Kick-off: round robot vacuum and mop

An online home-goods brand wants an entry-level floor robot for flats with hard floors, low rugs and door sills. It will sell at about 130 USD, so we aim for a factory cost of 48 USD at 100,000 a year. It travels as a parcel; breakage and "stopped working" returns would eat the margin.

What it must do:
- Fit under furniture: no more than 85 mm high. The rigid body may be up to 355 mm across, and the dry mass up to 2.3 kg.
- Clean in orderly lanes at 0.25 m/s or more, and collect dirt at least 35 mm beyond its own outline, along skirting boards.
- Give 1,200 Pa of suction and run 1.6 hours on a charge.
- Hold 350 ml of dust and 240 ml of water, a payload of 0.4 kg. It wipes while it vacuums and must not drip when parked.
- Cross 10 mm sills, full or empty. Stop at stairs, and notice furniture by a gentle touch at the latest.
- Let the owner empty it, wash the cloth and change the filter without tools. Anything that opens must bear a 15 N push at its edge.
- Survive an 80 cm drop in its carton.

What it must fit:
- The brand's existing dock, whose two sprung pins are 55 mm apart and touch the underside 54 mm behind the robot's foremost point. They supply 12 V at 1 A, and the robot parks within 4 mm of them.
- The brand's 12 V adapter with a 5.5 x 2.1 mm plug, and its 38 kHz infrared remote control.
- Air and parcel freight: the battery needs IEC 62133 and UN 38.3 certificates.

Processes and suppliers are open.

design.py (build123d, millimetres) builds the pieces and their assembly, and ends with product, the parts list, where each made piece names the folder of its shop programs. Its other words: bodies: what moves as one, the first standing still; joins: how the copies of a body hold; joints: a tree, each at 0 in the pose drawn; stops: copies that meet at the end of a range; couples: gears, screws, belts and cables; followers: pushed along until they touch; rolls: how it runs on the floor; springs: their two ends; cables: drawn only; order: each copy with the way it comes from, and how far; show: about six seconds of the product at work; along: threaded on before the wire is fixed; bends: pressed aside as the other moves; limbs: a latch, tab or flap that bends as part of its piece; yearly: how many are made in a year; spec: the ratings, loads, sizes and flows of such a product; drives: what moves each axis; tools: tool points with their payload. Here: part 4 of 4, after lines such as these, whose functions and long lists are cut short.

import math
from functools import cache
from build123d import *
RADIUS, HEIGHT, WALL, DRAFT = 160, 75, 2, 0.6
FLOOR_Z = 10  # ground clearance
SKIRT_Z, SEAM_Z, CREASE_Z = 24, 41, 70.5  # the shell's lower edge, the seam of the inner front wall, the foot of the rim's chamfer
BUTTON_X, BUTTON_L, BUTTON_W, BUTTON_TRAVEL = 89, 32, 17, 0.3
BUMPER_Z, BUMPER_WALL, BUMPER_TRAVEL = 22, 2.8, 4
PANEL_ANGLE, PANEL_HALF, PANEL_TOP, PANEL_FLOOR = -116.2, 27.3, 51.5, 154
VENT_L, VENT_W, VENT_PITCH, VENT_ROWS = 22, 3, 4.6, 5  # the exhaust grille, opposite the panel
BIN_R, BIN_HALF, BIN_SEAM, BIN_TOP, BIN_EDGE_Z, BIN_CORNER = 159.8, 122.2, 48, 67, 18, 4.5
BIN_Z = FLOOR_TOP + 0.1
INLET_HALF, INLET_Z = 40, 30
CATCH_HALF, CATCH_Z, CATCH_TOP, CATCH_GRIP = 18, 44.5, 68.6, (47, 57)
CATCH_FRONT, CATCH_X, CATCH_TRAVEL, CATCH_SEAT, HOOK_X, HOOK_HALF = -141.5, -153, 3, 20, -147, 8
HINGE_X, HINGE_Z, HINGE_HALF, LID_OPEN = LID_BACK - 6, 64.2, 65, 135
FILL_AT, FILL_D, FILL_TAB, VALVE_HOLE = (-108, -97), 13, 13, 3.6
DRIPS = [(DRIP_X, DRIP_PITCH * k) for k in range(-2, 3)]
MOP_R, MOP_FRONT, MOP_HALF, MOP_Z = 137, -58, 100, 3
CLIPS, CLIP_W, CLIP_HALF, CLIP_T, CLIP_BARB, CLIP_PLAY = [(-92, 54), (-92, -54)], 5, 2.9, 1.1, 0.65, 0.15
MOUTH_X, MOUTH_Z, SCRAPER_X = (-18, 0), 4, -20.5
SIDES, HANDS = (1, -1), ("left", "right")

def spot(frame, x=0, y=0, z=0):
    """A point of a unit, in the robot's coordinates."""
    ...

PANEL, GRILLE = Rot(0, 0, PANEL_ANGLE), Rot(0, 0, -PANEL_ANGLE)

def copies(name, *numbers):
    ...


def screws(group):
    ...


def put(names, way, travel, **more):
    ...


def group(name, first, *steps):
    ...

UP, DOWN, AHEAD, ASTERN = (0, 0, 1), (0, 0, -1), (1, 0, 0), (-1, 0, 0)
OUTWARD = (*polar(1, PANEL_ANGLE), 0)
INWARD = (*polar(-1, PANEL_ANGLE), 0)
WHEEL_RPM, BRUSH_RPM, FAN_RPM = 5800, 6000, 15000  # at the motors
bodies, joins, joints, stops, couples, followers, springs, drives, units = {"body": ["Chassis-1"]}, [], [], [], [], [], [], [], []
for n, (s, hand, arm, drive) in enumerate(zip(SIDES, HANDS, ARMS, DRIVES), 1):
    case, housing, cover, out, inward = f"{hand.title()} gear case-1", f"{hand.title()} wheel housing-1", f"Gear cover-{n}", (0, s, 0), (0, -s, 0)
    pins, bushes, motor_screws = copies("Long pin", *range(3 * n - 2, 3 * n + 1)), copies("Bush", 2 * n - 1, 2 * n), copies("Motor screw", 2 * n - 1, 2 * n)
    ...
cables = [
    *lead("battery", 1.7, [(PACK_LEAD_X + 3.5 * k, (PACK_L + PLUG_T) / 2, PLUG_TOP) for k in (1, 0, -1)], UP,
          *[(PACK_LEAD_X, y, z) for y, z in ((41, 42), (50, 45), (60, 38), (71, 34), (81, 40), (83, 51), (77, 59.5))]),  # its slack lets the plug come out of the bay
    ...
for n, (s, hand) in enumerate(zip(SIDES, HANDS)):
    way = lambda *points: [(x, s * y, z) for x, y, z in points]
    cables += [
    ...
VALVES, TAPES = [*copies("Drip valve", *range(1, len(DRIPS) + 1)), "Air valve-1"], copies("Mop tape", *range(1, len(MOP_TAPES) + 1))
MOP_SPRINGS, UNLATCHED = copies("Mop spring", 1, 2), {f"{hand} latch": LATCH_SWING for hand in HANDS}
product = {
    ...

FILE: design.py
    "springs": springs + [{"copy": "Catch spring-1", "from": ["bin", [CATCH_X, 0, CATCH_SEAT]], "to": ["catch", [CATCH_X, 0, CATCH_Z]]},
                          *[{"copy": c, "from": ["mop", [x, y, MOP_Z + WALL]], "to": ["bin", [x, y, BIN_Z]]} for c, (x, y) in zip(MOP_SPRINGS, CLIPS)]],
    "bends": [["Leaf spring-1", "Bumper-1"]],
    "drives": drives + [{"joint": "fan", "by": ["Fan-1", "Fan impeller-1"], "rated": 0.005, "peak": 0.01, "speed": 6 * FAN_RPM}],
    "tools": [{"on": "Bin base-1", "at": [-108, 0, INLET_Z], "payload_kg": 0.4}],  # the common centre of 240 g of water in the tank and 160 g of dust, heaped toward the rear
    "rolls": {"along": list(AHEAD), "wheels": [["left wheel", "Tyre-1"], ["right wheel", "Tyre-2"], ["caster roller", "Caster roller-1"]]},
    "cables": cables,
    "order": [
        *units,
        group("caster", "Caster fork-1", put("Caster roller-1", DOWN, 20), put("Caster pin-1", (0, 1, 0), 25), put("Caster stem-1", UP, 10)),
        group("nozzle", "Nozzle-1", put("Scraper-1", DOWN, 10)),
        group("duct", "Fan duct-1", put("Fan gasket-1", DOWN, 10)),
        group("panel", "Switch panel-1", put(["Rocker switch-1", "Jack-1"], OUTWARD, 25), put("Jack nut-1", INWARD, 15)),
        group("board", "Main board-1", put(["Key switch-1", "Key stem-1"], UP, 10)),
        group("bumper", "Bumper-1", put(["Window-1", "Buffer strip-1"], AHEAD, 130)),
        group("filter", "Filter frame-1", put("Filter gasket-1", DOWN, 15), *[put(c, UP, 15) for c in ("Filter mesh-1", "Filter foam-1", "Pleated filter-1")]),
        group("lid", "Bin lid-1", put("Lid gasket-1", DOWN, 10)),
        group("mop", "Mop plate-1", put(TAPES, DOWN, 10), put("Mop cloth-1", DOWN, 10), put(MOP_SPRINGS, UP, 20)),
        group("bin", "Bin base-1", put("Inlet flap-1", UP, 25), put("Catch spring-1", UP, 35), put("Catch-1", UP, 15), put("Bin top-1", UP, 30), put("@filter", UP, 25), put("@lid", UP, 10),
              put(copies("Hinge cap", 1, 2), UP, 10), put(["Fill plug-1", "Tank vent-1"], UP, 10), put("Drip cover-1", DOWN, 10), put(VALVES[:-1], DOWN, 10), put(VALVES[-1], AHEAD, 15)),
        {"put": ["Chassis-1"]},
        put(copies("Dock contact", 1, 2), DOWN, 15), put(copies("Short screw", 1, 2), DOWN, 15), put("Sounder-1", UP, 60), put(screws("sounder"), UP, 60),
        put(copies("Cliff hood", 1, 2, 3), UP, 60), put(copies("Infrared board", 1, 2, 3), UP, 60), put(screws("cliff sensors"), UP, 60),
        put("@nozzle", DOWN, 25), put(copies("Countersunk screw", *range(9, 13)), DOWN, 15),
        *[put(f"@{hand} arm", UP, 75) for hand in HANDS], put(copies("Wheel spring", 1, 2), UP, 20),
        put(["Left wheel housing-1", "Right wheel housing-1"], UP, 45), put(screws("housings"), UP, 45),
        *[put([f"Limit switch-{n}", f"Switch plunger-{n}"], UP, 25) for n in (1, 2)],
        *[put(f"@{hand} brush drive", UP, 70) for hand in HANDS], put(screws("brush drives"), UP, 60),
        put("Sensor carrier-1", UP, 35), put(screws("sensor carrier"), UP, 35), put([*copies("Infrared board", 4, 5, 6, 7, 8), *copies("Dock receiver", 1, 2)], UP, 30),
        *[put([f"Limit switch-{n}", f"Switch plunger-{n}"], UP, 10) for n in (3, 4, 5)],
        put(["Exhaust foam-1", *copies("Fan mount", 1, 2)], UP, 60), put(["Fan-1", "Fan impeller-1"], UP, 55), put(screws("fan"), UP, 40), put("@duct", UP, 25), put(screws("duct"), UP, 25),
        put("Air port-1", ASTERN, 80), put("Bay gasket-1", ASTERN, 80), put("Pump sleeve-1", UP, 60), put("Air pump-1", UP, 60), put("@panel", UP, 50), put("Exhaust grille-1", UP, 50),
        put("@board", UP, 20), put(screws("board"), UP, 20),
        put("@bin", ASTERN, 125), put("Upper shell-1", UP, 50), put(screws("shell"), DOWN, 60), put("Button-1", UP, 15), put("Top plate-1", UP, 10),
        put("Leaf spring-1", AHEAD, 15), put("Short screw-3", AHEAD, 15), put("@bumper", AHEAD, 160), put("Retaining strip-1", DOWN, 25), put(copies("Countersunk screw", *range(1, 7)), DOWN, 20),
        put("Battery pad-1", DOWN, 50), put("Battery-1", DOWN, 50), put("Battery door-1", DOWN, 10), put(copies("Countersunk screw", 7, 8), DOWN, 15),
        put(copies("Felt washer", 1, 2), DOWN, 15), *[step for hand in HANDS for step in (put(f"@{hand} brush", DOWN, 15), put(screws(f"{hand} brush hub"), DOWN, 15))],
        put("@caster", DOWN, 45), put("@mop", DOWN, 20)],
    "show": [
        {"move": {"button": BUTTON_TRAVEL}, "seconds": 0.3},
        {"move": {"button": 0, "fan": 720, "flap": 60}, "seconds": 0.5},
        {"move": {"roll": 300, "left brush": -900, "right brush": 900, "fan": 5400}, "seconds": 2, "steady": True},
        {"move": {"bumper": BUMPER_TRAVEL, "left brush": -1035, "right brush": 1035, "fan": 6120}, "seconds": 0.3, "steady": True},
        {"move": {"bumper": 0, "roll": 150, "caster": 180, "left brush": -1440, "right brush": 1440, "fan": 8280}, "seconds": 1, "steady": True},
        {"move": {"flap": 0, "catch": CATCH_TRAVEL}, "seconds": 0.4},
        {"move": {"bin": 125}, "seconds": 1},
        {"move": UNLATCHED, "seconds": 0.2},
        {"move": {"lid": LID_OPEN}, "seconds": 0.8}],
    "spec": {"size": [2 * RADIUS, 2 * RADIUS, HEIGHT], "grams": 2000, "volts": 7.4, "watts": 24, "run_hours": 1.6,
             "flows": [{"of": "air", "bar": 0.012, "in": [sum(MOUTH_X) / 2, 0, FLOOR_Z], "out": list(spot(GRILLE, RADIUS - 2, VENT_L / 2, (SKIRT_Z + PANEL_TOP) / 2)), "open": {"flap": 60}},
                       {"of": "water", "bar": 0.025, "in": [*FILL_AT, BIN_SEAM], "out": [*DRIPS[2], BIN_Z + 1]}]},
}
